Our growers want to know what's happening in their tomato and cucumber rows without sending someone down every path with a notebook. I want a small battery robot that drives the rows by itself, stops, photographs the crop on both sides at several heights and logs temperature, humidity and CO2 there. The lens has to reach from 0.85 m up to at least 1.3 m, higher if you can, with up to 1.5 kg of sensors up there. Rows are 600 mm clear, there are wires at 1.7 m, and it has to turn round in the 1.2 m path at the row ends. Floors are wet, the air is damp, and hoses up to 25 mm thick lie across the way.

A 100 m row should take no more than ten minutes of driving. Staff also want to drive it over from the shed at 1 m/s or more. Plan on 24 V and five hours at an average of 120 W, then a full charge in eight hours on the dock we already have: two sprung contacts 69 mm apart on the end of a 200 mm tongue, 100 mm above the floor, 20 N each, 5 A. People work in the same rows, so if it touches someone it must stop before it shoves them. Keep it to 60 kg. Greenhouse staff should be able to change the battery and clean any filters.

We'll build about 60 a year. Parts should stay under 9,000 euros a robot. The builder is a small sheet-metal shop; its press brake takes 1.25 m, and there's no money for moulds. Turned, milled or printed parts can come from outside, in small batches.

## Design

## What the rows ask for

The row fixes the width, the end path fixes the steering, and the wires fix the height. I size loads for 70 kg with sensors, because the first mass sum comes out above the budget.

- **Turning:** 0.6 friction × 687 N × 0.21 m = 87 N m of scrub.
- **Hose:** a 250 mm wheel on a 25 mm step has a 75 mm lever, so 172 N × 0.075 = 12.9 N m a wheel.
- **Uneven floor:** the chassis is rigid, so two diagonal wheels may carry everything, 344 N each.
- **Energy:** 120 W × 5 h = 600 Wh.

## Choosing the layout

| Question | Taken | Rejected, and why |
|---|---|---|
| Turning in 1.2 m | four driven wheels, skid steering | Steered front wheels at 40° lock on the same body sweep a 1.9 m circle. Castors small enough to swing catch on hoses. |
| Several heights, two sides | one head that lifts and pans | Fixed cameras every 150 mm from 0.85 to 1.3 m make eight, with climate sensors at each height. |
| Lift | ball screw | A belt pulley's axis lies across the mast: 108 motor + 30 shaft + 40 spine = 178 mm, in 147 mm inside. It would need an angle gear. |
| Touching people | contact edges and low speed; one safety scanner for full speed | Two safety scanners would take a large share of the 9,000 euros. |

One fixed mast reaches high enough under the wires, so nothing telescopes. A slim tub sits between the tyres, a wider deck holds most of the electronics above them, and the mast stands on the deck.

## Four drives in a 260 mm tub

Two in-line motors and gearboxes do not fit end to end across 255 mm. Each 200 W motor therefore stands upright on a right-angle 30:1 reducer and rises through a window in the deck floor.

Turning needs at most 87 / (4 × 0.2) × 0.125 = 13.6 N m a wheel, and up to twice that if only two diagonal wheels grip. The motor gives 0.64 × 30 × 0.85 = 16 N m continuously and could give 40 at peak, which the drivers cap at 30; the reducer is rated at 20, so a turn on uneven ground can still exceed its rating.

Each axle runs in two 6004 bearings with centres 28 mm apart. On a diagonal wheel in a skid turn, the moment at the outer bearing is 344 × 0.08 + 206 × 0.125 = 53 N m. That puts 68 MPa in the 20 mm axle (about 150 with the shoulder's notch, where annealed 420 bears some 250 in rotating bending) and about 2.3 kN on the bearing, under half its static rating. The end screw clamps the hub with 16 kN; the joint opens at 16 kN × 5.4 mm = 87 N m, against 38 there.

## Lifting and turning the head

Carriage, neck and head are estimated at 1.9 kg. With sensors that is 33 N, and I allow 30 N for brushes and cable chain. The 100 W motor on a 10 mm lead gives 0.32 × 2π / 0.01 × 0.85 = 170 N. A ball screw runs back under load, so the motor has a brake.

Two blocks on a 15 mm rail guide the carriage. With the sensors ahead, the tilt is 14.7 N × 0.21 + 18.6 N × 0.13 = 5.5 N m, or 66 N on blocks 84 mm apart, rated 11.4 kN.

The pan servo gives 1 N m. Swinging 2.5 kg at 80 mm up to 60°/s in 0.2 s takes 0.08 N m. Two 6802 bearings carry the head, and a rib stops it 10° past each end of its 180°.

Four M4 inserts in the hood's top, 40 × 32 mm apart, take added sensors. Their weight may lie up to 80 mm out from the pan axis on the camera's side, where it still stands over the hood's foot and presses it down; on the other sides the foot ends 26 to 50 mm out. The pan hub's M3 inserts hold the least: 24.5 N × 0.103 m / (2 × 0.036 m) = 35 N each, or 0.7 MPa in nylon that breaks at about 45.

A bulkhead keeps camera and servo warmth from the climate sensors, which meet the incoming air first.

## Stopping before it shoves

Hollow edges on both bumpers lead everything else on the robot, even when squeezed by 32 mm. Unattended speed is held to 0.25 m/s. The robot then stops in 0.25 × 0.05 + 0.25² / (2 × 2.45) = 25 mm, inside the edge's 30 mm of overtravel. Full speed needs a person holding an enabling switch. It must also be forward only, with a safety-rated scanner ahead that sees past the 0.42 m stop by its own delay and a walker's steps. Most are too tall for the 72 mm between bumper shelf and deck, so its place is to be settled. Braking is ramped at 0.25 g, because the rear wheels would lift at an estimated 0.55 g.

## What sixty a year allows

| Pieces | Material | Process and what it asks |
|---|---|---|
| Tub, cross members | S235, 2.5 mm | laser, bend, weld; nuts pressed in after the coat |
| Bumper bars and arms; shelves | S235; DC01 | bent tube and sawn flat, welded; laser and bend |
| Deck, riser, mast covers, battery clamp, trays | 5052, 1.5 to 3 mm | laser and bend, deck skirts welded on; 0.5 mm a side between coated deck floor and shell |
| Bearing housings, wheel hubs | 6061 | turned; both bearings in one bore |
| Axles | stainless 420 | turned, seats ground |
| Foot plate, carriage, mast cap | 6061 | milled from plate in two to four set-ups |
| Spine, deck rails; chain post and arm | 6063; 6061 | sawn, drilled or tapped |
| Neck, head base, hood | PA12 | powder printed, so no mould |
| Charging pads; insulator | brass C360; acetal | milled; laser-cut |
| Pan spindle, seal collar | stainless 303 | turned |

The mass budget decides the skin: the mast covers weigh about 2.3 kg in aluminium and 6.6 in steel. At 1,086 mm long they fit the brake. Motors, reducers, wheels, drivers, battery, rail, screw and sensors are bought.

## Power and moving cables

The pack holds 768 Wh. Its contacts mate blind as it slides in between the left tyres. Charging current passes through diodes, so a flat pack charges without any logic and cannot feed the pads.

The head's 6.5 and 4 mm cables hang in a drip loop, enter the slot and run in a chain behind the spine. It bends at 50 mm, 7.7 diameters of the thicker one. The wheel motors' power leads stay below the deck.

## Building and opening it

1. Weld and coat the tub; fit drives, axles and battery clamp.
2. Add riser, panels, bumpers and charging pads.
3. Bolt on the deck floor with posts and trays, then the shell.
4. Build the mast on a bench, tightening its rail while the carriage is run from end to end, and bolt it to the posts.
5. Fit covers, neck and head, then boards, wheels and battery.

Computer and boards come out through top hatches; converter, safety relay and lift driver through a side hatch.

The head's filter lies outside the hood, with the same mat and snap-on grille as the deck's two; inside, it would cost three screws and the hood. The grille passes the mast with only 18 mm, so the head parks with it facing ahead. A finger caught in that gap feels up to 1.8 N m / 0.072 m = 25 N.

## Check against the brief

| Target | Verdict |
|---|---|
| 600 mm rows | met as drawn: 516 mm, 42 a side; with side edges 490 over the tyres + 2 × 32 = 554 mm, 23 a side, and steering that close is to be tested |
| Turn in 1.2 m | met on size: 0.94 m circle, at most 1.01 with side edges (across the corners of 554 × 841 mm); scrub on dry or uneven concrete to be tested |
| Under 1.7 m | met: 1,508 mm with the head raised; added sensors may stand 190 mm above that |
| Lens 0.85 to 1.3 m, both sides | met: 747 to 1,467 mm, 180° pan; focus and field at 300 − 81 = 219 mm from the crop to be tested |
| 1.5 kg of sensors | motors, bearings and mount met by sum; missed for their power and data: the head has no free plug, and its supply and lines have to be worked out; creep of the nylon neck to be tested |
| Climate readings | fitted; accuracy to be tested, the thermometer's above all, as it stands at the end of the air slots and not behind their middle |
| 60 kg | missed: estimated 69 (chassis 24, wheels 12, battery 6.5, deck 9.5, mast 14.5, head 2); will the buyer accept that, plus the added safety parts? With sensors it already fills the 70 kg, so the loads must be summed again with those parts |
| Row in ten minutes, by itself; 1 m/s | 400 s met; scanners, cameras and computer fitted, but the software that drives and logs is still to be written and tested; the drives reach 1.3 m/s, which staff can't use until the safety scanner is in |
| Five hours | met by sum: 768 × 0.9 / 120 = 5.8 h |
| Charge in eight hours; dock | after five hours at 120 W, 7.1 h by sum with the computer on (43 W in all, 1.7 A: 30 Ah × 600 / 768 / 3.3 A), the slow last part to be timed; from empty that would be 30 Ah / 3.3 A = 9.1 h, so the computer then shuts down on the dock, and the controller wakes it when the pack is full; that isn't shown yet: with 1.2 A for the electronics, which stay on with the main switch, it takes 30 Ah / 3.8 A = 7.9 h and leaves no time for the slow last part, so their draw has to be measured, and more of them switched off if it is too high; pads at 69 centres, 100 high, 141 behind the bumper's edge, within the tongue's 200; one wheel's 16 / 0.125 = 128 N outdoes the springs' 2 × 20 N; the buyer has to confirm that the dock gives 29.2 V |
| 25 mm hoses | torque on a level floor (12.9 of 16 N m) and 75 mm clearance met; on two diagonal wheels 344 × 0.075 = 26 N m, inside the drivers' 30 but over the reducer's 20, so that waits for the reducer too; grip in the wet to be tested |
| Stop on contact | at both ends 25 mm by sum when driving straight at 0.25 m/s, force to be tested; missed at full speed (0.42 m), at the corners in a turn on the spot (up to 60 mm), at the sides, which have no contact sensing, and at lift and pan, which stop only on their motors' load, at a force that a test has still to set |
| Wet floor, damp air | seals and filters fitted; the bare boards in deck and head still need a lacquer against the damp air, with the climate sensors left open; to be tested |
| Battery and filters by staff | met: two screws for the battery, if bought tyres leave its door room, and snap-on grilles over the deck's filters and the head's |
| 60 a year, no moulds | met: longest bend 1,086 of the brake's 1,250 mm; the rest is cut, turned, milled, printed or bought |
| 9,000 euros | not costed; served by contact edges, bent sheet, sawn profiles and printed head parts; to be priced, new safety parts included |

Trade-offs I accept, except the first three:

- Only the two ends sense contact. The sides do not. Safety edges must also cover the bumper corners and, below the side hatch, the deck's sides, 32 mm out past the tyres, with turns slowed to suit; toes stay under them, so the tyres need guards that still clear a hose. Lift and pan have no edges either; they stop when their motors meet more than the normal load, at a force still to be set by test.
- The motors' peak of 40 N m a wheel would be twice the reducer's rating. The drivers cap it at 30, a tenth over the 2 × 13.6 of the worst turn. That is still half over the rating, so the supplier must clear it, or a larger reducer be found for the 8 mm left below this one.
- The battery door passes the tyres with 3 mm a side as drawn. Inflated tyres have to be measured, and the door narrowed if they are larger.
- Repairing a wheel driver, the contactor or a drive means lifting off mast and deck.
- Some power board plugs are alike, so their leads are checked before the fuses go in.

The model that follows has no safety-rated scanner, no edges at the corners and sides, no tyre guards and no plug for added sensors. It can't be released without them and a reducer cleared for 30 N m, nor before a test has set the force at which lift and pan stop and the buyer has answered on the mass.

design.py (build123d, millimetres) builds the pieces and their assembly, and ends with product, the parts list, where each made piece names the folder of its shop programs. Its other words: bodies: what moves as one, the first standing still; joins: how the copies of a body hold; joints: a tree, each at 0 in the pose drawn; couples: gears, screws, belts and cables; rolls: how it runs on the floor; cables: drawn only; order: each copy with the way it comes from, and how far; show: about six seconds of the product at work; along: threaded on before the wire is fixed; bends: pressed aside as the other moves; yearly: how many are made in a year; spec: the ratings, loads, sizes and flows of such a product; drives: what moves each axis; tools: tool points with their payload; unit: two parts of one bought reducer or screw. Part 1 of 5:

FILE: design.py
"""Greenhouse crop monitoring robot: skid-steered base, deck, closed mast, and a sensor head that lifts and pans."""

import functools
import itertools
import math
from collections import defaultdict

from build123d import *

# The robot drives toward -y. "Left" and "right" are as seen from ahead: -x and +x.

# ---------------------------------------------------------------- standards
PITCH = {3: 0.5, 4: 0.7, 5: 0.8, 6: 1, 8: 1.25}  # ISO 261 coarse threads
CORE = {3: 2.5, 4: 3.3, 5: 4.2, 6: 5, 8: 6.8}  # tap drills
CLEAR = {3: 3.4, 4: 4.5, 5: 5.5, 6: 6.6, 8: 9}  # ISO 273 clearance holes
SINK = {3: 6.5, 4: 8, 5: 9.5, 6: 11, 8: 14}  # counterbores for ISO 4762 heads
CLINCH, CLINCH_STANDOFF = {4: 5.4, 5: 6.4, 6: 8.7}, {3: 4.2, 4: 7.1}  # holes for self-clinching nuts and standoffs
INSERT = {3: (4, 4), 4: (5, 6)}  # heat-set inserts: hole, length
BEARINGS = {6004: (20, 42, 12, 27), 6001: (12, 28, 8, 17.1), 6000: (10, 26, 8, 15.1), 6802: (15, 24, 5, 17.9)}  # bore, outside, width, inner ring
CIRCLIPS = {20: (1.2, 19, 2.6, 4), 15: (1, 14.3, 2.2, 3.6), 10: (1, 9.6, 1.8, 3.3)}  # DIN 471: thickness, groove, width, lug
BORE_CLIP, BORE_CLIP_GROOVE, BORE_CLIP_W, BORE_CLIP_LUG = 1.75, 44.5, 4.1, 5.9  # DIN 472 42 x 1.75
V_RING_FITTED, V_RING_H, V_RING_FACE = 4.5, 3, 19  # V-16A, 5.5 wide when free, on a 17 shaft: fitted width, section height, bore of its counterface
DOWEL_D, DOWEL_L, DOWEL_SEAT, REAM, REAM_RUNOUT = 5, 16, 8, 0.2, 2  # ISO 2338 in a reamed hole
KEY, KEY_L, KEY_SHAFT, KEY_HUB = 6, 32, 3.5, 2.8  # DIN 6885 A: side, length, depth in shaft and hub
LEAD_IN = 0.5
NEST = 0.5  # between bent and coated pieces that go into each other
GRIP = 0.3  # a clamp, gland or tie squeezes a cable's jacket by this much
BUSH_HOLE, BUSH_BORE, STUB_D, STUB_L = 8, 4.2, 7.6, 6  # where a lead passes a wall: a rubber bush, or a stub moulded on the lead

# ---------------------------------------------------------------- wheels; "across" sizes count from the robot's middle plane
TRACK, WHEELBASE = 400, 420
TYRE_D, TYRE_W, TREAD, TREAD_ROWS, RIM_D, RIM_W, RIM_T = 250, 90, 6, 22, 127, 66, 2
AXLE_Z = TYRE_D / 2
HUB_IN, HUB_OUT, HUB_D, HUB_FLANGE, HUB_FLANGE_T, RIM_PCD = 165, 204, 40, 84, 12, 66
AXLE_IN, AXLE_DRIVE_D, AXLE_D, AXLE_SEAL_D = 30, 18, 20, 28
AXLE_ABUTMENT, WASHER_D, WASHER_T = 25, 32, 5  # the shoulder at the outer bearing's inner ring, and the end washer that clamps the hub
REDUCER_IN, REDUCER_OUT, REDUCER_SIDE, REDUCER_PILOT, REDUCER_NECK, WHEEL_RATIO = 15, 79, 66, 50, 70, 30
MOTOR_SIDE, MOTOR_L, BRAKE_L, ENCODER_L, MOTOR_SHAFT, MOTOR_PCD = 60, 80, 30, 20, 14, 70  # 60 mm servo flange
HOUSING_D, HOUSING_PCD, HOUSING_SPIGOT, HOUSING_NOSE, WALL_PCD = 76, 60, 50, 135.5, 64
BEARING_OUT, SPACER_L = 126, 16  # outer face of the outer wheel bearing
SEAL_D, SEAL_W = 42, 7  # shaft seal AS 28 x 42 x 7

# ---------------------------------------------------------------- chassis
TUB_W, TUB_L, TUB_BOTTOM, TUB_TOP, TUB_T, TUB_LIP = 260, 520, 78, 203, 2.5, 24
PANEL_T, PANEL_W, PANEL_BOTTOM, PANEL_TOP = 1.5, 252, 80, 207
PANEL_SCREW_X, PANEL_SCREW_Z = 111, (135, 186)
ARC_Z, ARC_W, SIDE_ARCS, LOW_ARCS = 166, 4.5, (21, 32, 43, 54, 67, 84), ((12, 35), (24.5, 26), (36.5, 23))  # radii, and half angles
PAD_W, PAD_H, PAD_T, PAD_X, PAD_Z, PAD_SCREW_X = 56, 33, 10, 34.5, 100, 16
LUG_T, LUG_REACH, LUG_H = 0.8, 6.5, 7
INSULATOR_W, INSULATOR_H, INSULATOR_T, INSULATOR_SCREW_X = 190, 36, 5, 76
CARRIER_H, CARRIER_T, PAD_WINDOW = 41, 3, (50, 22)
PANEL_NOTCH_Z = (117, 123)  # a gap over each end of the pad carrier
RISER_T, RISER_FLANGE, RISER_SCREW_X, RISER_SCREW_Y, RISER_PANEL_BOTTOM, RISER_TAB = 2, 32, 115, (-225, -75, 75, 225), 207.5, 28
RISER_TAB_Y, RISER_TAB_Z = 243, (222, 256)
DOOR, DOOR_OPENING, DOOR_Z, DOOR_SCREW_Y = (184, 56), (144, 44), 239, 83
MAIN_SWITCH_D, FUSE_D, FUSE_Y, SWITCH_DEPTH = 32, 22, 52, 42  # on the panel in the left door's place
RISER_SLOTS = [((73, 267), (47, 239)), ((58, 267), (32, 239)), ((43, 267), (25, 248)), ((119, 246), (105, 267)), ((119, 231), (95, 266)),
               ((118, 217), (92, 255)), ((106, 217), (90, 241)), ((96, 214), (90, 223))]  # right half: (x, z) of both ends
SHELF_T, SHELF_FRONT, SHELF_LEG, SHELF_TAIL, SHELF_SCREW_Y, SHELF_SCREW_Z = 2, 349, 36, 172, (240, 186), 181
BAR, BAR_WALL, BAR_Y, BAR_Z, BAR_KNEE, BAR_SWEEP, BAR_R, BAR_END = 25, 1.5, 363, 191, 187, 25, 75, 35
EDGE_T, EDGE_WALL, EDGE_FOOT = 45, 2.5, 5  # hollow: it switches after 2.5 and gives 30 more
ARM_W, ARM_T, ARM_L, ARM_X, ARM_SCREW_Y = 25, 8, 70, 110, (322, 292)
BOX_W, BOX_H, BOX_FRONT, BOX_TAB, BOX_TAB_W, BOX_SCREW_X, BOX_SCREW_Z = 172, 31, 338, 16, 16, 70, 242
BOX_SLOT_X, BOX_SLOT_PITCH, BOX_SLOT = 19.5, 16, (23, 5)
SCANNER_D, SCANNER_H, SCANNER_Y, SCANNER_SCREW_X, SCANNER_LEAD_Z = 36, 37, 300, 11, 256
BATTERY_W, BATTERY_L, BATTERY_H, BATTERY_PLAY = 225, 150, 106, 0.5  # it slides out between the left tyres
BATTERY_SOCKET, BATTERY_NOSE, BATTERY_SOCKET_SCREW = (100, 40, 31.5), (70, 22, 14), (42, 12)  # on the right wall; its nose enters the pack
CONTACTS, CONTACT_L, CONTACT_SEAT = {"Battery contact": (6, 22), "Data contact": (2, 4)}, 10, 12  # pairs of pins in that nose: diameter, and half their pitch
BATTERY_LEAD_X, BATTERY_LEADS = 101, {"front minus": -40, "plus": -28, "can": -19, "logic minus": 24, "rear minus": 40}  # they rise inside the tub's lip
BATTERY_OPENING, BATTERY_OPENING_X = (153, 108), 120  # in the left wall; it runs through the bend into the floor
BATTERY_DOOR_T, BATTERY_DOOR_W, BATTERY_DOOR_LIP, BATTERY_DOOR_SCREW = 2, 164, 24, (88, 184)
BATTERY_DOOR_WAIST, BATTERY_DOOR_EAR, BATTERY_DOOR_TOP = 152, (95, 182), 196  # it widens where the tyres fall away
HANDLE_PITCH, HANDLE_SIDE, HANDLE_H, HANDLE_SEAT = 94, 18, 38, 6
CLAMP_W, CLAMP_L, CLAMP_H, CLAMP_T, CLAMP_FOOT, CLAMP_STUD_X, CLAMP_STUD_Y = 166, 316, 135, 2.5, 105, 96, 130
TRIM_L, TRIM_H, TRIM_BACK, TRIM_WALL = 90, 8, 2, 1.5  # the pack slides in edge trim
DRIVER_W, DRIVER_L, DRIVER_H, DRIVER_Y, DRIVER_SCREW = 120, 80, 30, 118, (66, 32)
CONTACTOR_AT, CONTACTOR_SIZE, RESISTOR_AT, RESISTOR_SIZE = (5, 0), (50, 45, 52), (10, 55), (50, 22, 16)

# ---------------------------------------------------------------- deck
DECK_W, DECK_L, DECK_CUT, DECK_BOTTOM, DECK_TOP, DECK_T = 400, 720, 50, 275, 390, 2
FLOOR_T, FLOOR_LIP, FLOOR_SIDE_LIP, FLOOR_SCREW_X, FLOOR_SCREW_Y = 2.5, 17, 35, 148, (-230, -90, 90, 230)
FLOOR_WINDOW, FLOOR_WINDOW_Y = (210, 106), 203
SKIRT_SCREWS = [(s * y, z) for s in (-1, 1) for y, z in ((292, 360), (292, 300), (190, 300))]  # y, z
FLOOR_EAR_W = 24  # an ear on each end of the floor's side lips takes the upper screws
LAMP_W, LAMP_H, LAMP_T, LAMP_X, LAMP_Z, LAMP_SCREW_X, LENSES, LENS_PITCH, LENS_D = 82, 22, 8, 96, 305, 24, 6, 12, 8
SENSOR_W, SENSOR_H, SENSOR_T, SENSOR_Z, SENSOR_SCREW_X, SENSOR_LENS = 93, 28, 2, 363, 34, 19
SENSOR_GASKET, SENSOR_GAP, SENSOR_SEAM = 1, 0.8, 1  # the gasket shows as a dark seam round the plate
STOP_Y, STOP_PLATE, STOP_PLATE_T, STOP_HOLE, STOP_HEAD, STOP_RISE = -325, (103, 50), 3, 16.2, 26, 17
HATCH_W, HATCH_L, HATCH_T, HATCH_Y, HATCH_SCREW, HATCH_OPENING, HATCH_GASKET, HATCH_GAP = 244, 150, 3, 215, (109, 63), (190, 104), 3, 2
SIDE_HATCH, SIDE_HATCH_T, SIDE_HATCH_Z, SIDE_HATCH_SCREW, SIDE_OPENING = (352, 88), 2, 339, (168, 36), (320, 56)  # in the left skirt
RAIL_W, RAIL_H, RAIL_L, RAIL_X, RAIL_SCREW_Y, RAIL_CORE = 40, 15, 580, 159, 130, 5
FAN, FAN_T, FAN_PITCH, FAN_X, FAN_Z = 60, 15, 50, 100, 338
FAN_FILTER, FAN_FILTER_T, FILTER_FRAME, FILTER_FLOOR, FILTER_SEAT = 64, 6, 70, 7, 4
GRILLE_T, GRILLE_WALL, GRILLE_PLAY, GRILLE_BARB, GRILLE_ARM, GRILLE_CATCH = 8, 1.5, 0.2, 0.5, 16, (2, 5)
RELEASE_X, SERVICE_X, RESET_X, SWITCH_Z, REAR_STOP_Z, M12_HOLE = -35, 0, 35, 312, 362, 12.3
ANTENNA_X, ANTENNA_Y, ANTENNA_H = 30, 325, 80  # behind the mast
POST_D, POST_NECK, POST_X, POST_Y = 20, 15, 112, 105
TRAY_W, TRAY_L, TRAY_H, TRAY_T, TRAY_FOOT, DAMPER, DAMPER_AT, STANDOFF = 216, 100, 40, 2, 20, 15, (119, 35), 10
COMPUTER_SIZE, COMPUTER_SCREW, ROUTER_AT, ROUTER_SIZE, EAR, EAR_T = (130, 96, 50), (71, 30), (0, -288), (100, 50, 26), 12, 2
BAY_X, BAY_W, BAY_SCREW = -174, 36, 12  # three units stand in a row behind the side hatch
BAY = {"Converter": (-125, 60, 30), "Safety relay": (-35, 100, 50), "Lift driver": (88, 120, 50)}  # y, length, height
BOARD_T, BOARD_EDGE = 1.6, 4
POWER_X, POWER_SIZE, CONTROL_X, CONTROL_SIZE = -37, (108, 86), 55, (72, 86)
POWER_PLUGS = {"supply": (-33, 32), "pads": (0, 32), "converter": (-33, -33), "logic": (-10, -33), "lamps": (12, -33), "fans": (33, -33), "control": (47, 0),
               "service": (17, 34), "release": (28, 34), "brakes": (39, 34)}
CONTROL_PLUGS = {"power": (-28, 16), "can": (28, -14), "computer": (0, -36), "switches": (0, 35), "safety": (-28, -14), "head": (28, 16)}

# ---------------------------------------------------------------- mast and lift
FOOT_W, FOOT_L, FOOT_T, FOOT_GAP, FOOT_GASKET, FOOT_SINK = 256, 250, 12, 3, 4, 9
FOOT_OPENING = (190, 200)
SUMP_DEPTH, DRAIN_D, DRAIN_AT = 10, 8, (10, -9.5, 5.5)  # a cross hole empties the recess over the lift motor; it starts that far from the screw's axis
MAST_W, MAST_D, MAST_CUT, MAST_Y, MAST_TOP, COVER_T, COVER_SEAM = 150, 140, 16, 30, 1503, 1.5, 0.8
COVER_GAP, COVER_SLOT = 0.8, 7  # each end of a cover stands clear by more than the saw, the laser and the coats can add up to
SLOT_W, SLOT_BOTTOM, SLOT_TOP = 27, 538, 1490
MAST_CAP_T, MAST_CAP_PLUG, MAST_CAP_SCREW_X, COVER_SCREW_Z = 10, 15, 36, (440, 800, 1160)
MAST_CAP_PLAY, MAST_CAP_POCKET, MAST_CAP_POCKETS = 0.3, 21, (((-7, 0), (32, 120)), ((35, 26), (42, 60)), ((-45, 44), (34, 24)))  # middles and sizes
SPINE_W, SPINE_D, SPINE_Y, SPINE_LIP, SPINE_GROOVE, SPINE_CORE = 40, 80, 20, 4.5, 12.2, 6.8  # 40 x 80 profile with 8 mm slots
CHAIN_POST_W, CHAIN_POST_D, CHAIN_POST_Y = 12, 20, 68
GUIDE_L, GUIDE_Z, GUIDE_PITCH, GUIDE_SIDE, GUIDE_H, BLOCK_HOLES, BLOCK_Z = 920, 1005, 60, 15, 28, 26, 42  # size 15 profile rail
SCREW_X, SCREW_Y, SCREW_D, SCREW_LEAD, SCREW_L, SCREW_JOURNAL, SCREW_END = 27, 5, 16, 10, 1000, 32, 15
COLLAR_D, COLLAR_L, KEY_HOLE = 17, 15, 10  # the plain land for the screw's V-ring, and the holes for the coupling's key
NUT_D, NUT_L, NUT_FLANGE, NUT_FLAT, NUT_FLANGE_T, NUT_PCD = 28, 57, 48, 40, 10, 38  # DIN 69051 flanged nut
LANTERN_D, LANTERN_BORE, LANTERN_FLANGE, LANTERN_FLANGE_T, LANTERN_SPIGOT, LANTERN_PCD, LANTERN_CAP_PCD, LANTERN_CAP_T = 46, 32, 68, 8, 38, 57, 37, 5
LIFT_MOTOR, LIFT_MOTOR_L, LIFT_MOTOR_PILOT, LIFT_MOTOR_PCD, LIFT_SHAFT, LIFT_SHAFT_L = 40, 108, 30, 46, 8, 30  # 40 mm servo flange
COUPLING_D, COUPLING_L, COUPLING_Z = 25, 32, 413
LIFT_DOWN, LIFT_UP = 20, 700
CARRIAGE_Z, CARRIAGE_H, CARRIAGE_T, CARRIAGE_FRONT, CARRIAGE_BACK, CARRIAGE_HEEL, HEEL_H, BLADE_H = 660, 130, 11, -22, 54, 76, 33, 34
NUT_HOUSING_W, NUT_HOUSING_H, NUT_HOUSING_SCREW_Y, NUT_HOUSING_SCREW_Z = 54, 36, 21, (-1, -12)
CHAIN_T, CHAIN_W, CHAIN_R, CHAIN_Y, CHAIN_LINK, CHAIN_TAB, CHAIN_TAB_HOLES = 15, 25, 50, 75.5, 20, 26, (9, 20)  # behind the spine; it bends at 7.7 diameters of the thicker cable
CHAIN_MOVING_Z, CHAIN_FIXED_Z, CHAIN_LOOP_Z = 599, 950, 580  # it hangs from the middle of the travel, and its loop rises by half the lift
BUFFER_D, BUFFER_H, BUFFER_GAP, BUFFER_X, STOP_BLOCK, STOP_BLOCK_SCREW, GUSSET, GUSSET_T = 15, 10, 2, 32, (40, 16, 35), 21, 25, 5
SWITCH_HEIGHTS = (577, 622, 1423)  # lower limit, home, upper limit: the limits trip 1 mm past the range, and all can be slid in their slot
HEAD_CABLE_D, HEAD_CABLE_Z, CAMERA_CABLE_D, CAMERA_CABLE_Z = 6.5, 584, 4, 591
SWITCH_GLAND, HEAD_GLAND, GLAND_PITCH, GLAND_H = 20, 25, 1.5, 27  # cable glands under the foot plate; the larger passes the camera's plug
SWITCH_WAY, SWITCH_LANE, SWITCH_LEADS = (-20, 72), (-28, 57), (0, 1, -1)  # the three leads run down side by side
HEAD_WAY, HEAD_LANE, HEAD_CABLE_Y, CAMERA_CABLE_Y = (45, CHAIN_Y), (58, 40), 2.7, -3.8  # both cables lie that far from the chain's middle plane
CLIP_W, CLIP_T, CLIP_SLIT, CLIP_SCREW_Z = 9, 1, 0.4, 606
COMB_L, TOOTH_W, TOOTH_T, TIE_W, TIE_T = 8, 3, 2, 2.5, 1  # each chain end has a tooth for each cable to be tied to

# ---------------------------------------------------------------- neck and head; the head's sizes count from the pan axis and its own underside
NECK_Z, NECK_BACK, NECK_SCREW, NECK_PAD, NECK_PAD_T, NECK_TOP = 647, -43, (11.5, 7), 34, 10, 724
NECK_ROWS = [(615, 42, -72, -43, 7), (640, 44, -74, -43, 8), (665, 44, -80, -43, 9), (682, 43, -116, -52, 12), (697, 38, -142, -70, 14), (711, 34, -146, -86, 14), (724, 34, -147, -98, 14)]  # z, width, front, back, corner
PAN_Y, PAN_RANGE = -130, 180
HEAD_Z, HEAD_H, HEAD_LEFT, HEAD_RIGHT, HEAD_D, HEAD_CUT, HEAD_WALL, HEAD_BASE_T = 726, 82, -86, 26, 100, 14, 3, 5
HEAD_TOP_R, HEAD_LOW_R, HEAD_BOSS_D, HEAD_BOSS_H = 15, 8, 12, 1.5
VENT_X, VENT_D, VENT_RINGS = -37, 3.6, ((9.5, 8, 0), (18, 16, 0), (28.5, 8, 0), (26, 8, 22.5))  # radius, holes, first angle
WINDOW, WINDOW_T, CAMERA, CAMERA_T, CAMERA_BACK, CAMERA_SCREW_Y = (44, 34), 1.5, 42, 23, -58, 10
HEAD_FAN, HEAD_FAN_T, HEAD_FAN_PITCH, HEAD_FAN_Y, DUCT_D, DUCT_WALL = 40, 10, 32, -34, 66, 2
INLET_X, INLET_L, INLET_H, INLET_PITCH, INLET_SLOTS = -25, 32, 3, 6.5, 7
MOUNT_X, MOUNT_PITCH, MOUNT_BOSS_D, MOUNT_BOSS_H = -30, (40, 32), 10, 10  # threads in the hood's top for added sensors
BULKHEAD_Y, BULKHEAD_T, BULKHEAD_GAP, BULKHEAD_SILL, HOOD_PLAY = 25.5, 1.5, (-64, -32), 60, 0.3
HOOD_SCREWS, SOCKET_AT = ((-76, -41), (-76, 41), (3, -41)), (-32, -16)
CAMERA_GLAND, CAMERA_GLAND_AT, CAMERA_GLAND_H = 16, (-39, 15), 12
PAN_STOP_R, PAN_STOP_H, PAN_OVERRUN = (24, 28), 8, 10  # a rib under the head meets the neck that many degrees past each end of the range
PAN_HUB_D, PAN_HUB_FLANGE, PAN_HUB_PCD, PAN_HUB_Z, PAN_SPACER, CLIP_SPACER = 30, 45, 38, 3, 8, 3
SPINDLE_FOOT, SPINDLE_FLATS, SPINDLE_COLLAR, SPINDLE_BORE, SPINDLE_Z = 14, 10, 17, 8, (-24, -V_RING_FITTED, 33)  # foot, collar and top
SERVO_SIZE, SERVO_NOSE, SERVO_Z, SERVO_SCREW_X, SET_SCREW_Z = (45, 25, 35), 12, 34, (-38, -46), 28.5
CLIMATE_SIZE, CLIMATE_AT, CLIMATE_SCREW_X = (62, 44), (-35, 30, 34), 27
CLIMATE_PLUGS = {"servo": (3, 17), "mast": (14.5, 17), "fan": (24.5, 17)}
CLIMATE_SLITS, CLIMATE_SLIT = ((-25.6, 7.2), (-25.6, 14.8)), (7.8, 1.6)  # they keep the board's warmth from the thermometer between them

# ---------------------------------------------------------------- sizes that follow
TUB_HALF, TUB_END, TUB_FLOOR = TUB_W / 2, TUB_L / 2, TUB_BOTTOM + TUB_T
WALL_IN = TUB_HALF - TUB_T
BEARING_IN = BEARING_OUT - 2 * BEARINGS[6004][2] - SPACER_L
SEAL_IN = BEARING_OUT + BORE_CLIP + 0.1
MOTOR_ACROSS = (REDUCER_IN + REDUCER_OUT) / 2
RIM_SEAT = TRACK / 2 - RIM_T
KEYS_ACROSS = (AXLE_IN + 22, HUB_IN + 19.5)
PANEL_Y = TUB_END + PANEL_T
BOX_TOP = TUB_TOP + BOX_H
BATTERY_X, BATTERY_Z = BATTERY_W / 2 - TUB_HALF, TUB_FLOOR + BATTERY_H / 2  # the pack's middle
CLAMP_NOTCH = (BATTERY_L / 2 + BATTERY_PLAY + TRIM_BACK, TUB_FLOOR + BATTERY_H + BATTERY_PLAY + TRIM_BACK)  # side and top of the pack's way through the clamp
CLAMP_TOP = TUB_FLOOR + CLAMP_H
FLOOR_TOP = DECK_BOTTOM + FLOOR_T
SKIRT_SEAM = DECK_L / 2 - DECK_CUT - DECK_T * (math.sqrt(2) - 1)  # the inside corner where an end skirt meets a side
TRAY_Z = FLOOR_TOP + DAMPER
TRAY_TOP = TRAY_Z + TRAY_H
BOARD_Z = TRAY_TOP - TRAY_T + STANDOFF
POWER_AT, CONTROL_AT = (POWER_X, HATCH_Y), (CONTROL_X, HATCH_Y)
FOOT_Z = DECK_TOP + FOOT_GAP
MAST_Z = FOOT_Z + FOOT_T
MAST_FACE = MAST_Y - MAST_D / 2
COVER_TOP = MAST_TOP - MAST_CAP_T
SPINE_TOP = COVER_TOP - MAST_CAP_PLUG
MAST_IN = MAST_W / 2 - COVER_T
SPINE_X, SPINE_FACE = SPINE_W / 2 - MAST_IN, SPINE_W - MAST_IN
GUIDE_Y, REAR_SLOT_Y = SPINE_Y - SPINE_D / 4, SPINE_Y + SPINE_D / 4
CHAIN_POST_X = MAST_IN - CHAIN_POST_W / 2
SCREW_Z = SPINE_TOP - SCREW_L  # the top of the ball screw's fixed bearings
NUT_Z = CARRIAGE_Z + NUT_HOUSING_H / 2
CHAIN_X = [MAST_IN - CHAIN_POST_W - CHAIN_T / 2 - k * 2 * CHAIN_R for k in (1, 0)]  # moving and fixed run
CHAIN_ARM_X = (CHAIN_X[0] + CHAIN_T / 2, -CARRIAGE_T / 2)
CHAIN_SCREWS = [[(CHAIN_POST_Y, z + rise) for rise in CHAIN_TAB_HOLES] for z in (CHAIN_MOVING_Z, CHAIN_FIXED_Z)]
PAN_BEARINGS = (PAN_HUB_Z, PAN_HUB_Z + BEARINGS[6802][2] + PAN_SPACER)
PAN_SHOULDER = PAN_BEARINGS[1] + BEARINGS[6802][2]
PAN_CLIP_Z = PAN_SHOULDER + CLIP_SPACER  # over the hub's top, where pliers can spread the circlip
KEY_HOLES = [(LANTERN_D / 2, 0, COUPLING_Z - SCREW_Z + z) for z in (6, COUPLING_L - 6)]
CHAIN_CABLES = {"Head": (HEAD_CABLE_Y, HEAD_CABLE_D, 1), "Camera": (CAMERA_CABLE_Y, CAMERA_CABLE_D, 4)}  # place, diameter, and how far along its tooth the tie lies

X, Y, Z = Vector(1, 0, 0), Vector(0, 1, 0), Vector(0, 0, 1)
BOTH = (-1, 1)
ON, UNDER = (Align.CENTER, Align.CENTER, Align.MIN), (Align.CENTER, Align.CENTER, Align.MAX)


# ================================================================ features
def seat(point, way=Z, along=None):
    """A place whose z axis points the given way."""
    return Plane(point, x_dir=along, z_dir=way).location


def seats(points, way=Z):
    return [seat(p, way) for p in points]


def corners(x, y, z=0, about=(0, 0)):
    return [(about[0] + i * x, about[1] + j * y, z) for i in BOTH for j in BOTH]


def circle(pcd, z=0, count=4, first=45, about=(0, 0)):
    turns = [math.radians(first + k * 360 / count) for k in range(count)]
    return [(about[0] + pcd / 2 * math.cos(a), about[1] + pcd / 2 * math.sin(a), z) for a in turns]


def front(y):
    """A sketch plane across the robot, with x and z as its axes; it extrudes toward -y."""
    return Plane.XZ.offset(-y)


def drill(d, depth, points, way=Z):
    """Holes into the face that looks the given way."""
    with Locations(*seats(points, way)):
        Cylinder(d / 2, depth, align=UNDER, mode=Mode.SUBTRACT)


def tap(m, depth, points, way=Z):
    """Blind threads, with the core hole three pitches deeper."""
    drill(m, depth, points, way)
    drill(CORE[m], depth + 3 * PITCH[m], points, way)


def ream(points, way=Z):
    """Blind seats for dowels, with the drill's hole deeper."""
    drill(DOWEL_D, DOWEL_SEAT, points, way)
    drill(DOWEL_D - REAM, DOWEL_SEAT + REAM_RUNOUT, points, way)


def counterbore(m, sink, depth, points, way=Z):
    drill(CLEAR[m], depth, points, way)
    drill(SINK[m], sink, points, way)


def block(x, y, z, mode=Mode.ADD):
    """A box between two values on each axis."""
    with Locations((min(x), min(y), min(z))):
        Box(*(abs(b - a) for a, b in (x, y, z)), align=Align.MIN, mode=mode)


def rod(d, z0, z1, mode=Mode.ADD):
    with Locations((0, 0, z0)):
        Cylinder(d / 2, z1 - z0, align=ON, mode=mode)


def turned(*corners_):
    """A body of revolution about z. Each corner is (diameter, z), or (diameter, z, chamfer)."""
    points, outline = [Vector(c[0] / 2, c[1]) for c in corners_], []
    for k, (corner, p) in enumerate(zip(corners_, points)):
        neighbours = (points[k - 1], points[(k + 1) % len(points)])
        outline += [p + (q - p).normalized() * corner[2] for q in neighbours] if len(corner) > 2 else [p]
    with BuildSketch(Plane.XZ, mode=Mode.PRIVATE) as half:
        Polygon(*outline, align=None)
    revolve(half.sketch, axis=Axis.Z)


def strip(points, t):
    """Section of bent sheet. The points run along one face, the metal lies to their left, and inside radii are t."""
    face = [Vector(p) for p in points]
    ways = [(b - a).normalized() for a, b in itertools.pairwise(face)]
    lefts = [Z.cross(way) for way in ways]
    other = [p + (a + b) * (t / (1 + a.dot(b))) for p, a, b in zip(face, [lefts[0], *lefts], [*lefts, lefts[-1]])]
    outside = [a.cross(b).Z > 0 for a, b in itertools.pairwise(ways)]
    with BuildSketch(mode=Mode.PRIVATE) as section:
        with BuildLine():
            FilletPolyline(*face, radius=[2 * t if out else t for out in outside])
            FilletPolyline(*other, radius=[t if out else 2 * t for out in outside])
            Line(face[0], other[0])
            Line(face[-1], other[-1])
        make_face()
    return section.sketch


def flange(start, end, out, up, height, t):
    """Bends a leg off a sheet's edge. Start and end lie on the face that becomes the outside; the leg's outside lies 2 t further out."""
    edge = Vector(end) - Vector(start)
    section = Plane(start, x_dir=out, z_dir=out.cross(up)) * strip([(-t, 0), (2 * t, 0), (2 * t, height)], t)
    extrude(section, amount=edge.length, dir=edge.normalized())


def octagon(w, l, cut, inset=0):
    """Corners of a rectangle whose corners are cut at 45 degrees, anticlockwise from the front edge."""
    x, y, c = w / 2 - inset, l / 2 - inset, cut - inset * (2 - math.sqrt(2))
    return [(c - x, -y), (x - c, -y), (x, c - y), (x, y - c), (x - c, y), (c - x, y), (-x, y - c), (-x, c - y)]


def deck_tray(t, heights):
    """An eight-sided tray that stands clear inside the deck's skirts: a leg on each edge, reliefs at the corners, and 0.3 between the legs."""
    outline, relief = [Vector(p) for p in octagon(DECK_W, DECK_L - 4 * NEST, DECK_CUT, DECK_T + NEST + 2 * t)], 0.75 * t
    with BuildSketch(mode=Mode.PRIVATE) as web:
        Polygon(*outline, align=None)
        with Locations(*outline):
            Circle(relief, mode=Mode.SUBTRACT)
    extrude(web.sketch, amount=t, dir=Z)
    for a, b, height in zip(outline, outline[1:] + outline[:1], heights):
        way = (b - a).normalized()
        flange(a + way * relief, b - way * relief, way.cross(Z), Z, height, t)
        with Locations(seat((a + b) / 2 + way.cross(Z) * 1.5 * t + Z * 2 * t, Z, way)):
            Box((b - a).length + 2 * t * math.tan(math.pi / 8) - 0.3, t, height - 2 * t, align=ON)


def ears(size, along, about=(0, 0), z=0):
    """The two screws of a bought case."""
    reach = (size[0] if along == X else size[1]) / 2 + EAR / 2
    return [(about[0] + s * reach * along.X, about[1] + s * reach * along.Y, z) for s in BOTH]


def board_holes(size, about=(0, 0), z=0):
    return corners(size[0] / 2 - BOARD_EDGE, size[1] / 2 - BOARD_EDGE, z, about)


def driver_screws(z):
    return [p for s in BOTH for p in corners(*DRIVER_SCREW, z, (0, s * DRIVER_Y))]


def hatch_screws(z, middles=(-HATCH_Y, HATCH_Y)):
    return [(i * HATCH_SCREW[0], y + j * HATCH_SCREW[1], z) for y in middles for i in (-1, 0, 1) for j in BOTH]


def fan_screws(y):
    return [(x, y, z) for s in BOTH for x, z, _ in corners(FAN_PITCH / 2, FAN_PITCH / 2, 0, (s * FAN_X, FAN_Z))]


def side_hatch_screws(z):
    """In the hatch's own plane."""
    return [(k * SIDE_HATCH_SCREW[0] / 3, j * SIDE_HATCH_SCREW[1], z) for k in (-3, -1, 1, 3) for j in BOTH]


def bay_threads(piece):
    return [(0, s * (BAY[piece][1] / 2 - BAY_SCREW), 0) for s in BOTH]


def bay_screws(z):
    return [(BAY_X, BAY[piece][0] + y, z) for piece in BAY for _, y, _ in bay_threads(piece)]


def damper_points(z):
    return [p for s in BOTH for p in corners(*DAMPER_AT, z, (0, s * HATCH_Y))]


def battery_socket_screws(z):
    """In the socket's own plane."""
    return corners(*BATTERY_SOCKET_SCREW, z)


def battery_door_screws(x):
    return [(x, s * BATTERY_DOOR_SCREW[0], BATTERY_DOOR_SCREW[1]) for s in BOTH]


def handle_screws(x, z):
    return [(x, s * HANDLE_PITCH / 2, z) for s in BOTH]


def clamp_case_screws(z):
    return driver_screws(z) + ears(RESISTOR_SIZE, X, RESISTOR_AT, z) + ears(CONTACTOR_SIZE, X, CONTACTOR_AT, z)


# ================================================================ chassis
def make_tub():
    """Origin: middle of the underside."""
    high, axle = TUB_TOP - TUB_BOTTOM, AXLE_Z - TUB_BOTTOM
    with BuildPart() as tub:
        lip = TUB_HALF - TUB_LIP
        section = strip([(-lip, high), (-TUB_HALF, high), (-TUB_HALF, 0), (TUB_HALF, 0), (TUB_HALF, high), (lip, high)], TUB_T)
        extrude(front(TUB_END) * section, amount=TUB_L, dir=-Y)
        for side in BOTH:
            for end in BOTH:  # axle seats and bumper screws
                drill(HOUSING_SPIGOT + 0.3, TUB_T, [(side * TUB_HALF, end * WHEELBASE / 2, axle)], side * X)
                drill(CLEAR[6], TUB_T, [(side * TUB_HALF, y, z) for y, z, _ in circle(WALL_PCD, about=(end * WHEELBASE / 2, axle))], side * X)
                drill(CLINCH[6], TUB_T, [(side * TUB_HALF, end * y, SHELF_SCREW_Z - TUB_BOTTOM) for y in SHELF_SCREW_Y], side * X)
            drill(CLINCH[5], TUB_T, [(side * RISER_SCREW_X, y, high) for y in RISER_SCREW_Y])
        drill(5, TUB_T, corners(CLAMP_STUD_X, CLAMP_STUD_Y, TUB_T))  # self-clinching studs
        drill(8, TUB_T, [(0, end * WHEELBASE / 2, TUB_T) for end in BOTH])  # drains
        with BuildSketch(Plane.YZ.offset(-TUB_HALF)):  # the battery's way out
            RectangleRounded(BATTERY_OPENING[0], 2 * (TUB_T + BATTERY_OPENING[1]), 1.5)
        extrude(amount=2 * TUB_T, mode=Mode.SUBTRACT)
        with BuildSketch():
            with Locations((-TUB_HALF, 0)):
                RectangleRounded(2 * (TUB_HALF - BATTERY_OPENING_X), BATTERY_OPENING[0], 3)
        extrude(amount=TUB_T, mode=Mode.SUBTRACT)
        drill(CLINCH[5], TUB_T, [(x, y, z - TUB_BOTTOM) for x, y, z in battery_door_screws(-TUB_HALF)], -X)
        drill(CLEAR[4], TUB_T, [(TUB_HALF, y, BATTERY_Z - TUB_BOTTOM + z) for y, z, _ in battery_socket_screws(0)], X)
    return tub.part


def make_cross_member():
    """A frame that closes each end of the tub. Origin: the floor under its outer face."""
    low, high = TUB_FLOOR, TUB_TOP - TUB_T
    with BuildPart() as member:
        with BuildSketch(front(0)) as frame:
            with Locations((0, (low + high) / 2)):
                Rectangle(2 * WALL_IN, high - low)
                chamfer(frame.vertices(), 4)
                RectangleRounded(196, high - low - 18, 8, mode=Mode.SUBTRACT)
        extrude(amount=-TUB_T)
        drill(CLINCH[5], TUB_T, [(s * PANEL_SCREW_X, 0, z) for s in BOTH for z in (PAD_Z, *PANEL_SCREW_Z)], -Y)
    return member.part


def end_panel(pads):
    """Vented by rings of curved slots. Origin: the floor under its inner face."""
    with BuildPart() as panel:
        with BuildSketch(front(0)):
            with Locations((0, (PANEL_BOTTOM + PANEL_TOP) / 2)):
                RectangleRounded(PANEL_W, PANEL_TOP - PANEL_BOTTOM, 3)
            arcs = [(r, first, 42) for r in SIDE_ARCS for first in (-27, 165)] + [(r, -90 - half, 2 * half) for r, half in LOW_ARCS]
            for r, first, span in arcs:
                SlotArc(Edge.make_circle(r, Plane((0, ARC_Z)), first, first + span), ARC_W, mode=Mode.SUBTRACT)
            with Locations((0, ARC_Z)):
                Circle(BUSH_HOLE / 2, mode=Mode.SUBTRACT)  # lead of the safety edge
            if pads:
                with Locations(*[(s * PAD_X, PAD_Z) for s in BOTH]):
                    RectangleRounded(*PAD_WINDOW, 3, mode=Mode.SUBTRACT)
                with Locations(*[(k * INSULATOR_SCREW_X, PAD_Z) for k in (-1, 0, 1)]):
                    Circle(4.5, mode=Mode.SUBTRACT)  # room for the insulator's nuts
                with Locations(*[(s * PANEL_W / 2, sum(PANEL_NOTCH_Z) / 2) for s in BOTH]):
                    RectangleRounded(PANEL_W - INSULATOR_W, PANEL_NOTCH_Z[1] - PANEL_NOTCH_Z[0], 1, mode=Mode.SUBTRACT)
        extrude(amount=PANEL_T)
        drill(CLEAR[5], PANEL_T, [(s * PANEL_SCREW_X, 0, z) for s in BOTH for z in (PAD_Z, *PANEL_SCREW_Z)], Y)
    return panel.part


def make_front_panel():
    return end_panel(pads=True)


def make_rear_panel():
    return end_panel(pads=False)


def make_pad_carrier():
    with BuildPart() as carrier:
        with BuildSketch():
            RectangleRounded(PANEL_W, CARRIER_H, 2)
            with Locations(*[(s * PANEL_W / 2, PANEL_NOTCH_Z[0] - PAD_Z) for s in BOTH]):
                RectangleRounded(PANEL_W - INSULATOR_W, CARRIER_H, 1, align=(Align.CENTER, Align.MIN), mode=Mode.SUBTRACT)
            with GridLocations(2 * PAD_X, 0, 2, 1):
                RectangleRounded(*PAD_WINDOW, 3, mode=Mode.SUBTRACT)
        extrude(amount=CARRIER_T)
        drill(CLEAR[5], CARRIER_T, [(s * PANEL_SCREW_X, 0, CARRIER_T) for s in BOTH])
        drill(CLINCH[4], CARRIER_T, [(k * INSULATOR_SCREW_X, 0, CARRIER_T) for k in (-1, 0, 1)])
    return carrier.part


def make_pad_insulator():
    with BuildPart() as insulator:
        with BuildSketch():
            RectangleRounded(INSULATOR_W, INSULATOR_H, 2)
            with GridLocations(2 * PAD_X - 4, 0, 2, 1):  # each lug lands on its pad's bare back
                SlotOverall(15, 11, mode=Mode.SUBTRACT)
        extrude(amount=INSULATOR_T)
        pad_screws = [s * PAD_X + k * PAD_SCREW_X for s in BOTH for k in BOTH]
        drill(CLEAR[4], INSULATOR_T, [(x, 0, INSULATOR_T) for x in (-INSULATOR_SCREW_X, 0, INSULATOR_SCREW_X, *pad_screws)])
    return insulator.part


def make_charging_pad():
    with BuildPart() as pad:
        with BuildSketch():
            RectangleRounded(PAD_W, PAD_H, 5)
        extrude(amount=PAD_T)
        chamfer(pad.edges().group_by(Axis.Z)[-1], 1)
        tap(4, 6.4, [(k * PAD_SCREW_X, 0, 0) for k in (-1, 0, 1)], -Z)
    return pad.part


def make_pad_lug():
    """A ring terminal whose barrel is bent up."""
    with BuildPart() as lug:
        rod(8.5, 0, LUG_T)
        block((0, LUG_REACH + 2), (-2, 2), (0, LUG_T))
        with Locations((LUG_REACH, 0, LUG_T)):
            Cylinder(2, LUG_H - LUG_T, align=ON)
        drill(4.3, LUG_T, [(0, 0, LUG_T)])
    return lug.part


def make_riser_side():
    """A Z section on the tub's lip that carries the deck. Origin: under its web's outer face; +x is outward."""
    high = DECK_BOTTOM - TUB_TOP
    with BuildPart() as side:
        section = strip([(-TUB_LIP, 0), (0, 0), (0, high - RISER_T), (RISER_FLANGE, high - RISER_T)], RISER_T)
        extrude(front(TUB_END) * section, amount=TUB_L, dir=-Y)
        drill(CLEAR[5], RISER_T, [(RISER_SCREW_X - TUB_HALF, y, RISER_T) for y in RISER_SCREW_Y])
        drill(CLEAR[6], RISER_T, [(FLOOR_SCREW_X - TUB_HALF, y, high) for y in FLOOR_SCREW_Y])
        drill(CLEAR[4], RISER_T, [(0, s * RISER_TAB_Y, z - TUB_TOP) for s in BOTH for z in RISER_TAB_Z], X)
        with BuildSketch(Plane.YZ):  # for the switch panel on the left, and a door on the right
            with Locations((0, DOOR_Z - TUB_TOP)):
                RectangleRounded(*DOOR_OPENING, 10)
        extrude(amount=-RISER_T, mode=Mode.SUBTRACT)
        drill(CLINCH[4], RISER_T, [(0, s * DOOR_SCREW_Y, DOOR_Z - TUB_TOP) for s in BOTH], X)
    return side.part


def riser_door(holes=()):
    with BuildPart() as door:
        with BuildSketch():
            RectangleRounded(*DOOR, 6)
        extrude(amount=PANEL_T)
        for d, y in [*holes, *[(CLEAR[4], s * DOOR_SCREW_Y) for s in BOTH]]:
            drill(d, PANEL_T, [(y, 0, PANEL_T)])
    return door.part


def make_riser_door():
    return riser_door()


def make_switch_panel():
    """Holds the main switch between two fuses, which are changed from outside."""
    return riser_door([(MAIN_SWITCH_D + 0.4, 0), *[(FUSE_D + 0.4, s * FUSE_Y) for s in BOTH]])


def make_riser_panel():
    """Slanted vents, and a tab at each side. Origin: the floor under its outer face."""
    half = TUB_HALF - RISER_T
    with BuildPart() as panel:
        section = strip([(-half, RISER_TAB), (-half, 0), (half, 0), (half, RISER_TAB)], PANEL_T)
        extrude(Plane.XY.offset(RISER_PANEL_BOTTOM) * section, amount=DECK_BOTTOM - 0.5 - RISER_PANEL_BOTTOM, dir=Z)
        with BuildSketch(front(0)):
            for side in BOTH:
                for (x0, z0), (x1, z1) in RISER_SLOTS:
                    SlotCenterPoint((side * (x0 + x1) / 2, (z0 + z1) / 2), (side * x0, z0), 4.5)
        extrude(amount=-PANEL_T, mode=Mode.SUBTRACT)
        for side in BOTH:
            drill(CLINCH[4], PANEL_T, [(side * half, TUB_END - RISER_TAB_Y, z) for z in RISER_TAB_Z], side * X)
        drill(CLINCH[4], PANEL_T, [(s * BOX_SCREW_X, 0, BOX_SCREW_Z) for s in BOTH], -Y)
        drill(BUSH_HOLE, PANEL_T, [(0, 0, SCANNER_LEAD_Z)], -Y)  # the scanner's open lead
    return panel.part

def make_bumper_shelf():
    """Carries a bumper; its legs run back along the tub's walls. Origin: on its top, over the robot's middle."""
    half, back = TUB_HALF + NEST + SHELF_T, -PANEL_Y - 0.5
    with BuildPart() as shelf:
        section = strip([(half, -SHELF_LEG), (half, 0), (-half, 0), (-half, -SHELF_LEG)], SHELF_T)
        extrude(front(back) * section, amount=SHELF_FRONT + back, dir=-Y)
        for side in BOTH:
            with BuildSketch(Plane.YZ.offset(side * (half - SHELF_T))) as tail:
                Polygon((back, -SHELF_LEG), (-SHELF_TAIL, -SHELF_LEG), (-SHELF_TAIL, -8), (back, -8), align=None)
                fillet(tail.vertices().group_by(Axis.X)[-1], 5)
            extrude(amount=SHELF_T, dir=side * X)
            drill(CLEAR[6], SHELF_T, [(side * half, -y, SHELF_SCREW_Z - TUB_TOP) for y in SHELF_SCREW_Y], side * X)
            drill(CLEAR[6], SHELF_T, [(side * ARM_X, -y, 0) for y in ARM_SCREW_Y])
    return shelf.part


def bar_line(offset=0):
    """The bumper's centre line, or a line that far ahead of it."""
    a = math.radians(BAR_SWEEP)
    knee, leg = BAR_KNEE + offset * math.tan(a / 2), (BAR_R + offset) * math.tan(a / 2) + BAR_END
    tip = (knee + leg * math.cos(a), leg * math.sin(a) - offset)
    with BuildLine(mode=Mode.PRIVATE) as line:
        FilletPolyline((-tip[0], tip[1]), (-knee, -offset), (knee, -offset), tip, radius=BAR_R + offset)
    return line.wire()


def make_bumper_bar():
    line = bar_line()
    with BuildPart() as bar:
        with BuildSketch(Plane(line @ 0, x_dir=Z, z_dir=line % 0)):
            RectangleRounded(BAR, BAR, 2 * BAR_WALL)
            RectangleRounded(BAR - 2 * BAR_WALL, BAR - 2 * BAR_WALL, BAR_WALL, mode=Mode.SUBTRACT)
        sweep(path=line)
        drill(BUSH_HOLE, BAR, [(0, BAR / 2, 0)], Y)  # lead of the safety edge
    return bar.part


def make_safety_edge():
    line = bar_line(BAR / 2)
    with BuildPart() as edge:
        with BuildSketch(Plane(line @ 0, x_dir=(line % 0).cross(Z), z_dir=line % 0)) as section:
            Rectangle(EDGE_T, BAR, align=(Align.MIN, Align.CENTER))
            fillet(section.vertices().group_by(Axis.X)[-1], 9)
            with Locations((EDGE_FOOT, 0)):
                RectangleRounded(EDGE_T - EDGE_FOOT - EDGE_WALL, BAR - 2 * EDGE_WALL, 6.5, align=(Align.MIN, Align.CENTER), mode=Mode.SUBTRACT)
        sweep(path=line)
        for end in (0, 1):  # moulded ends
            with BuildSketch(Plane(line @ end, x_dir=(line % end).cross(Z), z_dir=line % end)):
                with Locations((EDGE_T / 2, 0)):
                    RectangleRounded(EDGE_T - 2, BAR - 2, 8)
            extrude(amount=EDGE_WALL, dir=(line % end) * (1 - 2 * end))
        with Locations(seat((0, -BAR / 2, 0), Y)):
            Cylinder(STUB_D / 2, STUB_L, align=ON)
    return edge.part


def make_tube_plug():
    with BuildPart() as plug:
        with BuildSketch():
            RectangleRounded(BAR, BAR, 2 * BAR_WALL)
        extrude(amount=4)
        fillet(plug.edges().group_by(Axis.Z)[-1], 1.5)
        bore = BAR - 2 * BAR_WALL
        Box(bore - 2.4, bore - 2.4, 13, align=UNDER)
        for k in range(1, 5):  # ribs, as the tube bends them back
            with BuildSketch(Plane.XY.offset(-2.8 * k)):
                RectangleRounded(bore + 0.08, bore + 0.08, BAR_WALL)
            extrude(amount=0.9)
        Box(bore - 5.6, bore - 5.6, 13, align=UNDER, mode=Mode.SUBTRACT)
    return plug.part


def make_bumper_arm():
    """Origin: on its top, at the end that is welded to the bar."""
    with BuildPart() as arm:
        block((-ARM_W / 2, ARM_W / 2), (0, ARM_L), (-ARM_T, 0))
        drill(6, ARM_T, [(0, BAR_Y - BAR / 2 - y, 0) for y in ARM_SCREW_Y])
    return arm.part


def make_scanner_box():
    """The slotted step under the laser scanner. Origin: on its top, over the robot's middle."""
    t, half = PANEL_T, BOX_W / 2
    with BuildPart() as box:
        section = strip([(-TUB_END - 2 * t, 0), (-BOX_FRONT, 0), (-BOX_FRONT, -BOX_H)], t)
        extrude(Plane.YZ.offset(2 * t - half) * section, amount=BOX_W - 4 * t, dir=X)
        block((-half, half), (-BOX_FRONT, t - BOX_FRONT), (-BOX_H, -3 * t))
        for side in BOTH:
            flange(*[(side * BOX_SCREW_X + k * BOX_TAB_W / 2, -TUB_END - 2 * t, -t) for k in BOTH], Y, Z, BOX_TAB + t, t)
            flange((side * (half - 2 * t), 4 * t - BOX_FRONT, 0), (side * (half - 2 * t), -PANEL_Y - 4 * t, 0), side * X, -Z, BOX_H, t)
            block((side * half, side * (half - t)), (t + 0.3 - BOX_FRONT, -SCANNER_Y), (-BOX_H, -3 * t))
        with BuildSketch(front(-BOX_FRONT)):
            for side in BOTH:
                with Locations(*[(side * (BOX_SLOT_X + k * BOX_SLOT_PITCH), -17) for k in range(4)]):
                    SlotOverall(*BOX_SLOT, rotation=side * 47)
                with Locations((side * 75, -23)):
                    Circle(2.5)
            with Locations((0, -10.5)):
                Circle(2.5)
            with Locations((0, -21.5)):
                SlotOverall(10, 5, rotation=90)
        extrude(amount=-t, mode=Mode.SUBTRACT)
        drill(CLEAR[4], t, [(s * BOX_SCREW_X, -TUB_END, BOX_SCREW_Z - BOX_TOP) for s in BOTH], Y)
        drill(CLEAR[3], t, [(s * SCANNER_SCREW_X, -SCANNER_Y, 0) for s in BOTH])
    return box.part


def make_scanner():
    with BuildPart() as scanner:
        turned((0, 0), (SCANNER_D, 0, 1), (SCANNER_D, 17), (SCANNER_D - 2, 18), (SCANNER_D - 2, SCANNER_H, 2), (0, SCANNER_H))
        drill(3, 6, [(s * SCANNER_SCREW_X, 0, 0) for s in BOTH], -Z)
    return scanner.part


def make_battery():
    """A slide-in pack. Its contact sleeves lie in the floor of a recess at its right end, out of a finger's reach."""
    wide, high, deep = (size + 2 * BATTERY_PLAY for size in BATTERY_NOSE)
    with BuildPart() as battery:
        Box(BATTERY_W, BATTERY_L, BATTERY_H, align=ON)
        fillet(battery.edges().filter_by(Axis.X), 4)
        chamfer(battery.edges().group_by(Axis.X)[-1], 2)
        with BuildSketch(Plane.YZ.offset(BATTERY_W / 2)):
            with Locations((0, BATTERY_H / 2)):
                RectangleRounded(wide, high, 4)
        extrude(amount=-deep, mode=Mode.SUBTRACT)
        for d, y in CONTACTS.values():
            drill(d, CONTACT_L, [(BATTERY_W / 2 - deep, s * y, BATTERY_H / 2) for s in BOTH], X)
        drill(6, 10, handle_screws(-BATTERY_W / 2, BATTERY_H / 2), -X)
    return battery.part


def make_battery_socket():
    """Mates blind as the pack is pushed home; its tapered nose enters before the pins do. Origin: on the wall."""
    wide, high, deep = BATTERY_NOSE
    with BuildPart() as socket:
        add(case("Battery socket", BATTERY_SOCKET, tapped=battery_socket_screws(0)))
        with BuildSketch(Plane.XY.offset(BATTERY_SOCKET[2])):
            RectangleRounded(wide, high, 4)
        extrude(amount=deep)
        chamfer(socket.edges().group_by(Axis.Z)[-1], 3)
        for d, x in CONTACTS.values():
            drill(d, CONTACT_SEAT, [(s * x, 0, BATTERY_SOCKET[2] + deep) for s in BOTH])
    return socket.part


def contact_pin(piece):
    """Origin: on the tip of the socket's nose."""
    d = CONTACTS[piece][0]
    with BuildPart() as pin:
        turned((0, -CONTACT_SEAT), (d, -CONTACT_SEAT), (d, CONTACT_L, LEAD_IN), (0, CONTACT_L))
    return pin.part


def make_battery_door():
    """Screwed to the pack, it closes the tub's opening; its lip slides under the floor. Origin: on the floor, in the robot's middle."""
    t, half, (ear_y, ear_z) = BATTERY_DOOR_T, BATTERY_DOOR_W / 2, BATTERY_DOOR_EAR
    face, low = -TUB_HALF - t, TUB_BOTTOM - NEST - t
    with BuildPart() as door:
        section = strip([(face, BATTERY_DOOR_WAIST), (face, low), (face + BATTERY_DOOR_LIP, low)], t)
        extrude(front(half) * section, amount=BATTERY_DOOR_W, dir=-Y)
        with BuildSketch(Plane.YZ.offset(face)) as top:
            side = [(half, BATTERY_DOOR_WAIST), (ear_y, ear_z), (ear_y, BATTERY_DOOR_TOP)]
            Polygon(*side, *[(-y, z) for y, z in reversed(side)], align=None)
            fillet(top.vertices().filter_by(lambda v: v.Y > BATTERY_DOOR_WAIST + 1), 5)
        extrude(amount=t)
        drill(CLEAR[5], t, battery_door_screws(face), -X)
        drill(CLEAR[6], t, handle_screws(face, BATTERY_Z), -X)
    return door.part


def make_battery_handle():
    with BuildPart() as handle:
        with BuildSketch(front(0)) as bridge:
            Rectangle(HANDLE_PITCH + HANDLE_SIDE, HANDLE_H, align=(Align.CENTER, Align.MIN))
            fillet(bridge.vertices().group_by(Axis.Y)[-1], 14)
            RectangleRounded(HANDLE_PITCH - HANDLE_SIDE, 2 * (HANDLE_H - 10), 8, mode=Mode.SUBTRACT)
        extrude(amount=HANDLE_SIDE / 2, both=True)
        counterbore(6, HANDLE_H - HANDLE_SEAT, HANDLE_H, [(s * HANDLE_PITCH / 2, 0, HANDLE_H) for s in BOTH])
    return handle.part


def make_edge_trim():
    """Origin: on the sheet's edge; z points into the sheet, and y runs along the edge."""
    half = CLAMP_T / 2
    with BuildPart() as trim:
        with BuildSketch(front(0)) as section:
            with Locations((0, -TRIM_BACK)):
                Rectangle(2 * (half + TRIM_WALL), TRIM_H, align=(Align.CENTER, Align.MIN))
            fillet(section.vertices().group_by(Axis.Y)[0], 2)
            Rectangle(2 * half, TRIM_H, align=(Align.CENTER, Align.MIN), mode=Mode.SUBTRACT)
        extrude(amount=TRIM_L / 2, both=True)
    return trim.part


def make_battery_clamp():
    """A hat that carries the wheel drivers. The pack slides through its legs, which hold it down and to both sides. Origin: on its top."""
    t, leg, end, low = CLAMP_T, CLAMP_W / 2, CLAMP_L / 2, CLAMP_T - CLAMP_H
    with BuildPart() as clamp:
        section = strip([(CLAMP_FOOT, low), (leg, low), (leg, 0), (-leg, 0), (-leg, low), (-CLAMP_FOOT, low)], t)
        extrude(front(end) * section, amount=CLAMP_L, dir=-Y)
        for side in BOTH:
            flange((-50, side * end, 0), (50, side * end, 0), side * Y, -Z, 30, t)
        with BuildSketch(Plane.YZ):
            with Locations((0, CLAMP_NOTCH[1] - CLAMP_TOP)):
                RectangleRounded(2 * CLAMP_NOTCH[0], CLAMP_H, 5, align=(Align.CENTER, Align.MAX))
            with Locations(*[(s * (CLAMP_NOTCH[0] + end) / 2, low / 2) for s in BOTH]):
                RectangleRounded(40, 75, 15)
        extrude(amount=CLAMP_FOOT, both=True, mode=Mode.SUBTRACT)
        drill(CLEAR[5], t, corners(CLAMP_STUD_X, CLAMP_STUD_Y, low))
        drill(CLINCH[4], t, clamp_case_screws(0))
    return clamp.part


def sockets(piece, size):
    """Where cables end on the case of any copy of that piece: each socket's place, and its cable's diameter."""
    found = {}
    for cable, name, end in itertools.product(sorted(CABLES, key=lambda cable: cable["d"]), COPIES[piece], (0, -1)):
        _, point, way = cable["through"][end]
        at = PLACE[name].inverse() * seat(point, Vector(way) * (-1 if end else 1))
        x, y, z = at.position
        if abs(max(abs(x) - size[0] / 2, abs(y) - size[1] / 2, abs(z - size[2] / 2) - size[2] / 2)) < 0.01:
            found[tuple(numbers(at.position))] = (at, cable["d"])
    return found.values()


def case(piece, size, screws=None, tapped=None, fins=0):
    """A bought unit in a case, with a keyed socket for each cable and cooling fins on its top. It has two screw flanges, or threads in its base."""
    w, l, h = size
    with BuildPart() as unit:
        Box(w, l, h, align=ON)
        fillet(unit.edges().filter_by(Axis.Z), 2)
        if tapped:
            drill(4, 8, tapped, -Z)
        else:
            Box(w + 2 * EAR, l - 4, EAR_T, align=ON)
            drill(CLEAR[4], EAR_T, screws or ears(size, X, z=EAR_T))
        if fins:
            with Locations((0, 0, h)):
                with GridLocations((w - 12) / fins, 0, fins, 1):
                    Box((w - 12) / fins - 2, l, 6, align=UNDER, mode=Mode.SUBTRACT)
        for at, d in sockets(piece, size):
            with BuildSketch(Plane(at).offset(-7)):
                RectangleRounded(d + 3.6, d + 3.6, 1)
            extrude(amount=11)
            with BuildSketch(Plane(at)):
                Circle(d / 2 + 0.2)
                Rectangle(1.2, d / 2 + 1, align=(Align.CENTER, Align.MIN))
            extrude(amount=4, mode=Mode.SUBTRACT)
    return unit.part


def make_wheel_driver():
    return case("Wheel driver", (DRIVER_W, DRIVER_L, DRIVER_H), corners(*DRIVER_SCREW, EAR_T), fins=12)


def make_brake_resistor():
    return case("Brake resistor", RESISTOR_SIZE, fins=8)


def make_contactor():
    return case("Contactor", CONTACTOR_SIZE)


# ================================================================ wheel drive
# z runs along the axle from the robot's middle plane outward, and y points up.
def make_bearing_housing():
    """One bore holds both bearings between its shoulder and a circlip."""
    bore = BEARINGS[6004][1]
    with BuildPart() as housing:
        turned((REDUCER_PILOT, REDUCER_OUT, LEAD_IN), (HOUSING_D, REDUCER_OUT, 1), (HOUSING_D, WALL_IN, 1), (HOUSING_SPIGOT, WALL_IN), (HOUSING_SPIGOT, HOUSING_NOSE, 1),
               (bore, HOUSING_NOSE, LEAD_IN), (bore, SEAL_IN), (BORE_CLIP_GROOVE, SEAL_IN), (BORE_CLIP_GROOVE, BEARING_OUT), (bore, BEARING_OUT),
               (bore, BEARING_IN), (bore - 6, BEARING_IN), (bore - 6, REDUCER_OUT + 3), (REDUCER_PILOT, REDUCER_OUT + 3))
        tap(6, 16, circle(WALL_PCD, WALL_IN))
        counterbore(5, 6, WALL_IN - REDUCER_OUT, circle(HOUSING_PCD, WALL_IN, first=0))
    return housing.part


def keyway(shaft_d, across):
    with BuildSketch(Plane((0, shaft_d / 2 - KEY_SHAFT, across), x_dir=Z, z_dir=Y), mode=Mode.PRIVATE) as slot:
        SlotOverall(KEY_L, KEY)
    extrude(slot.sketch, amount=KEY, mode=Mode.SUBTRACT)
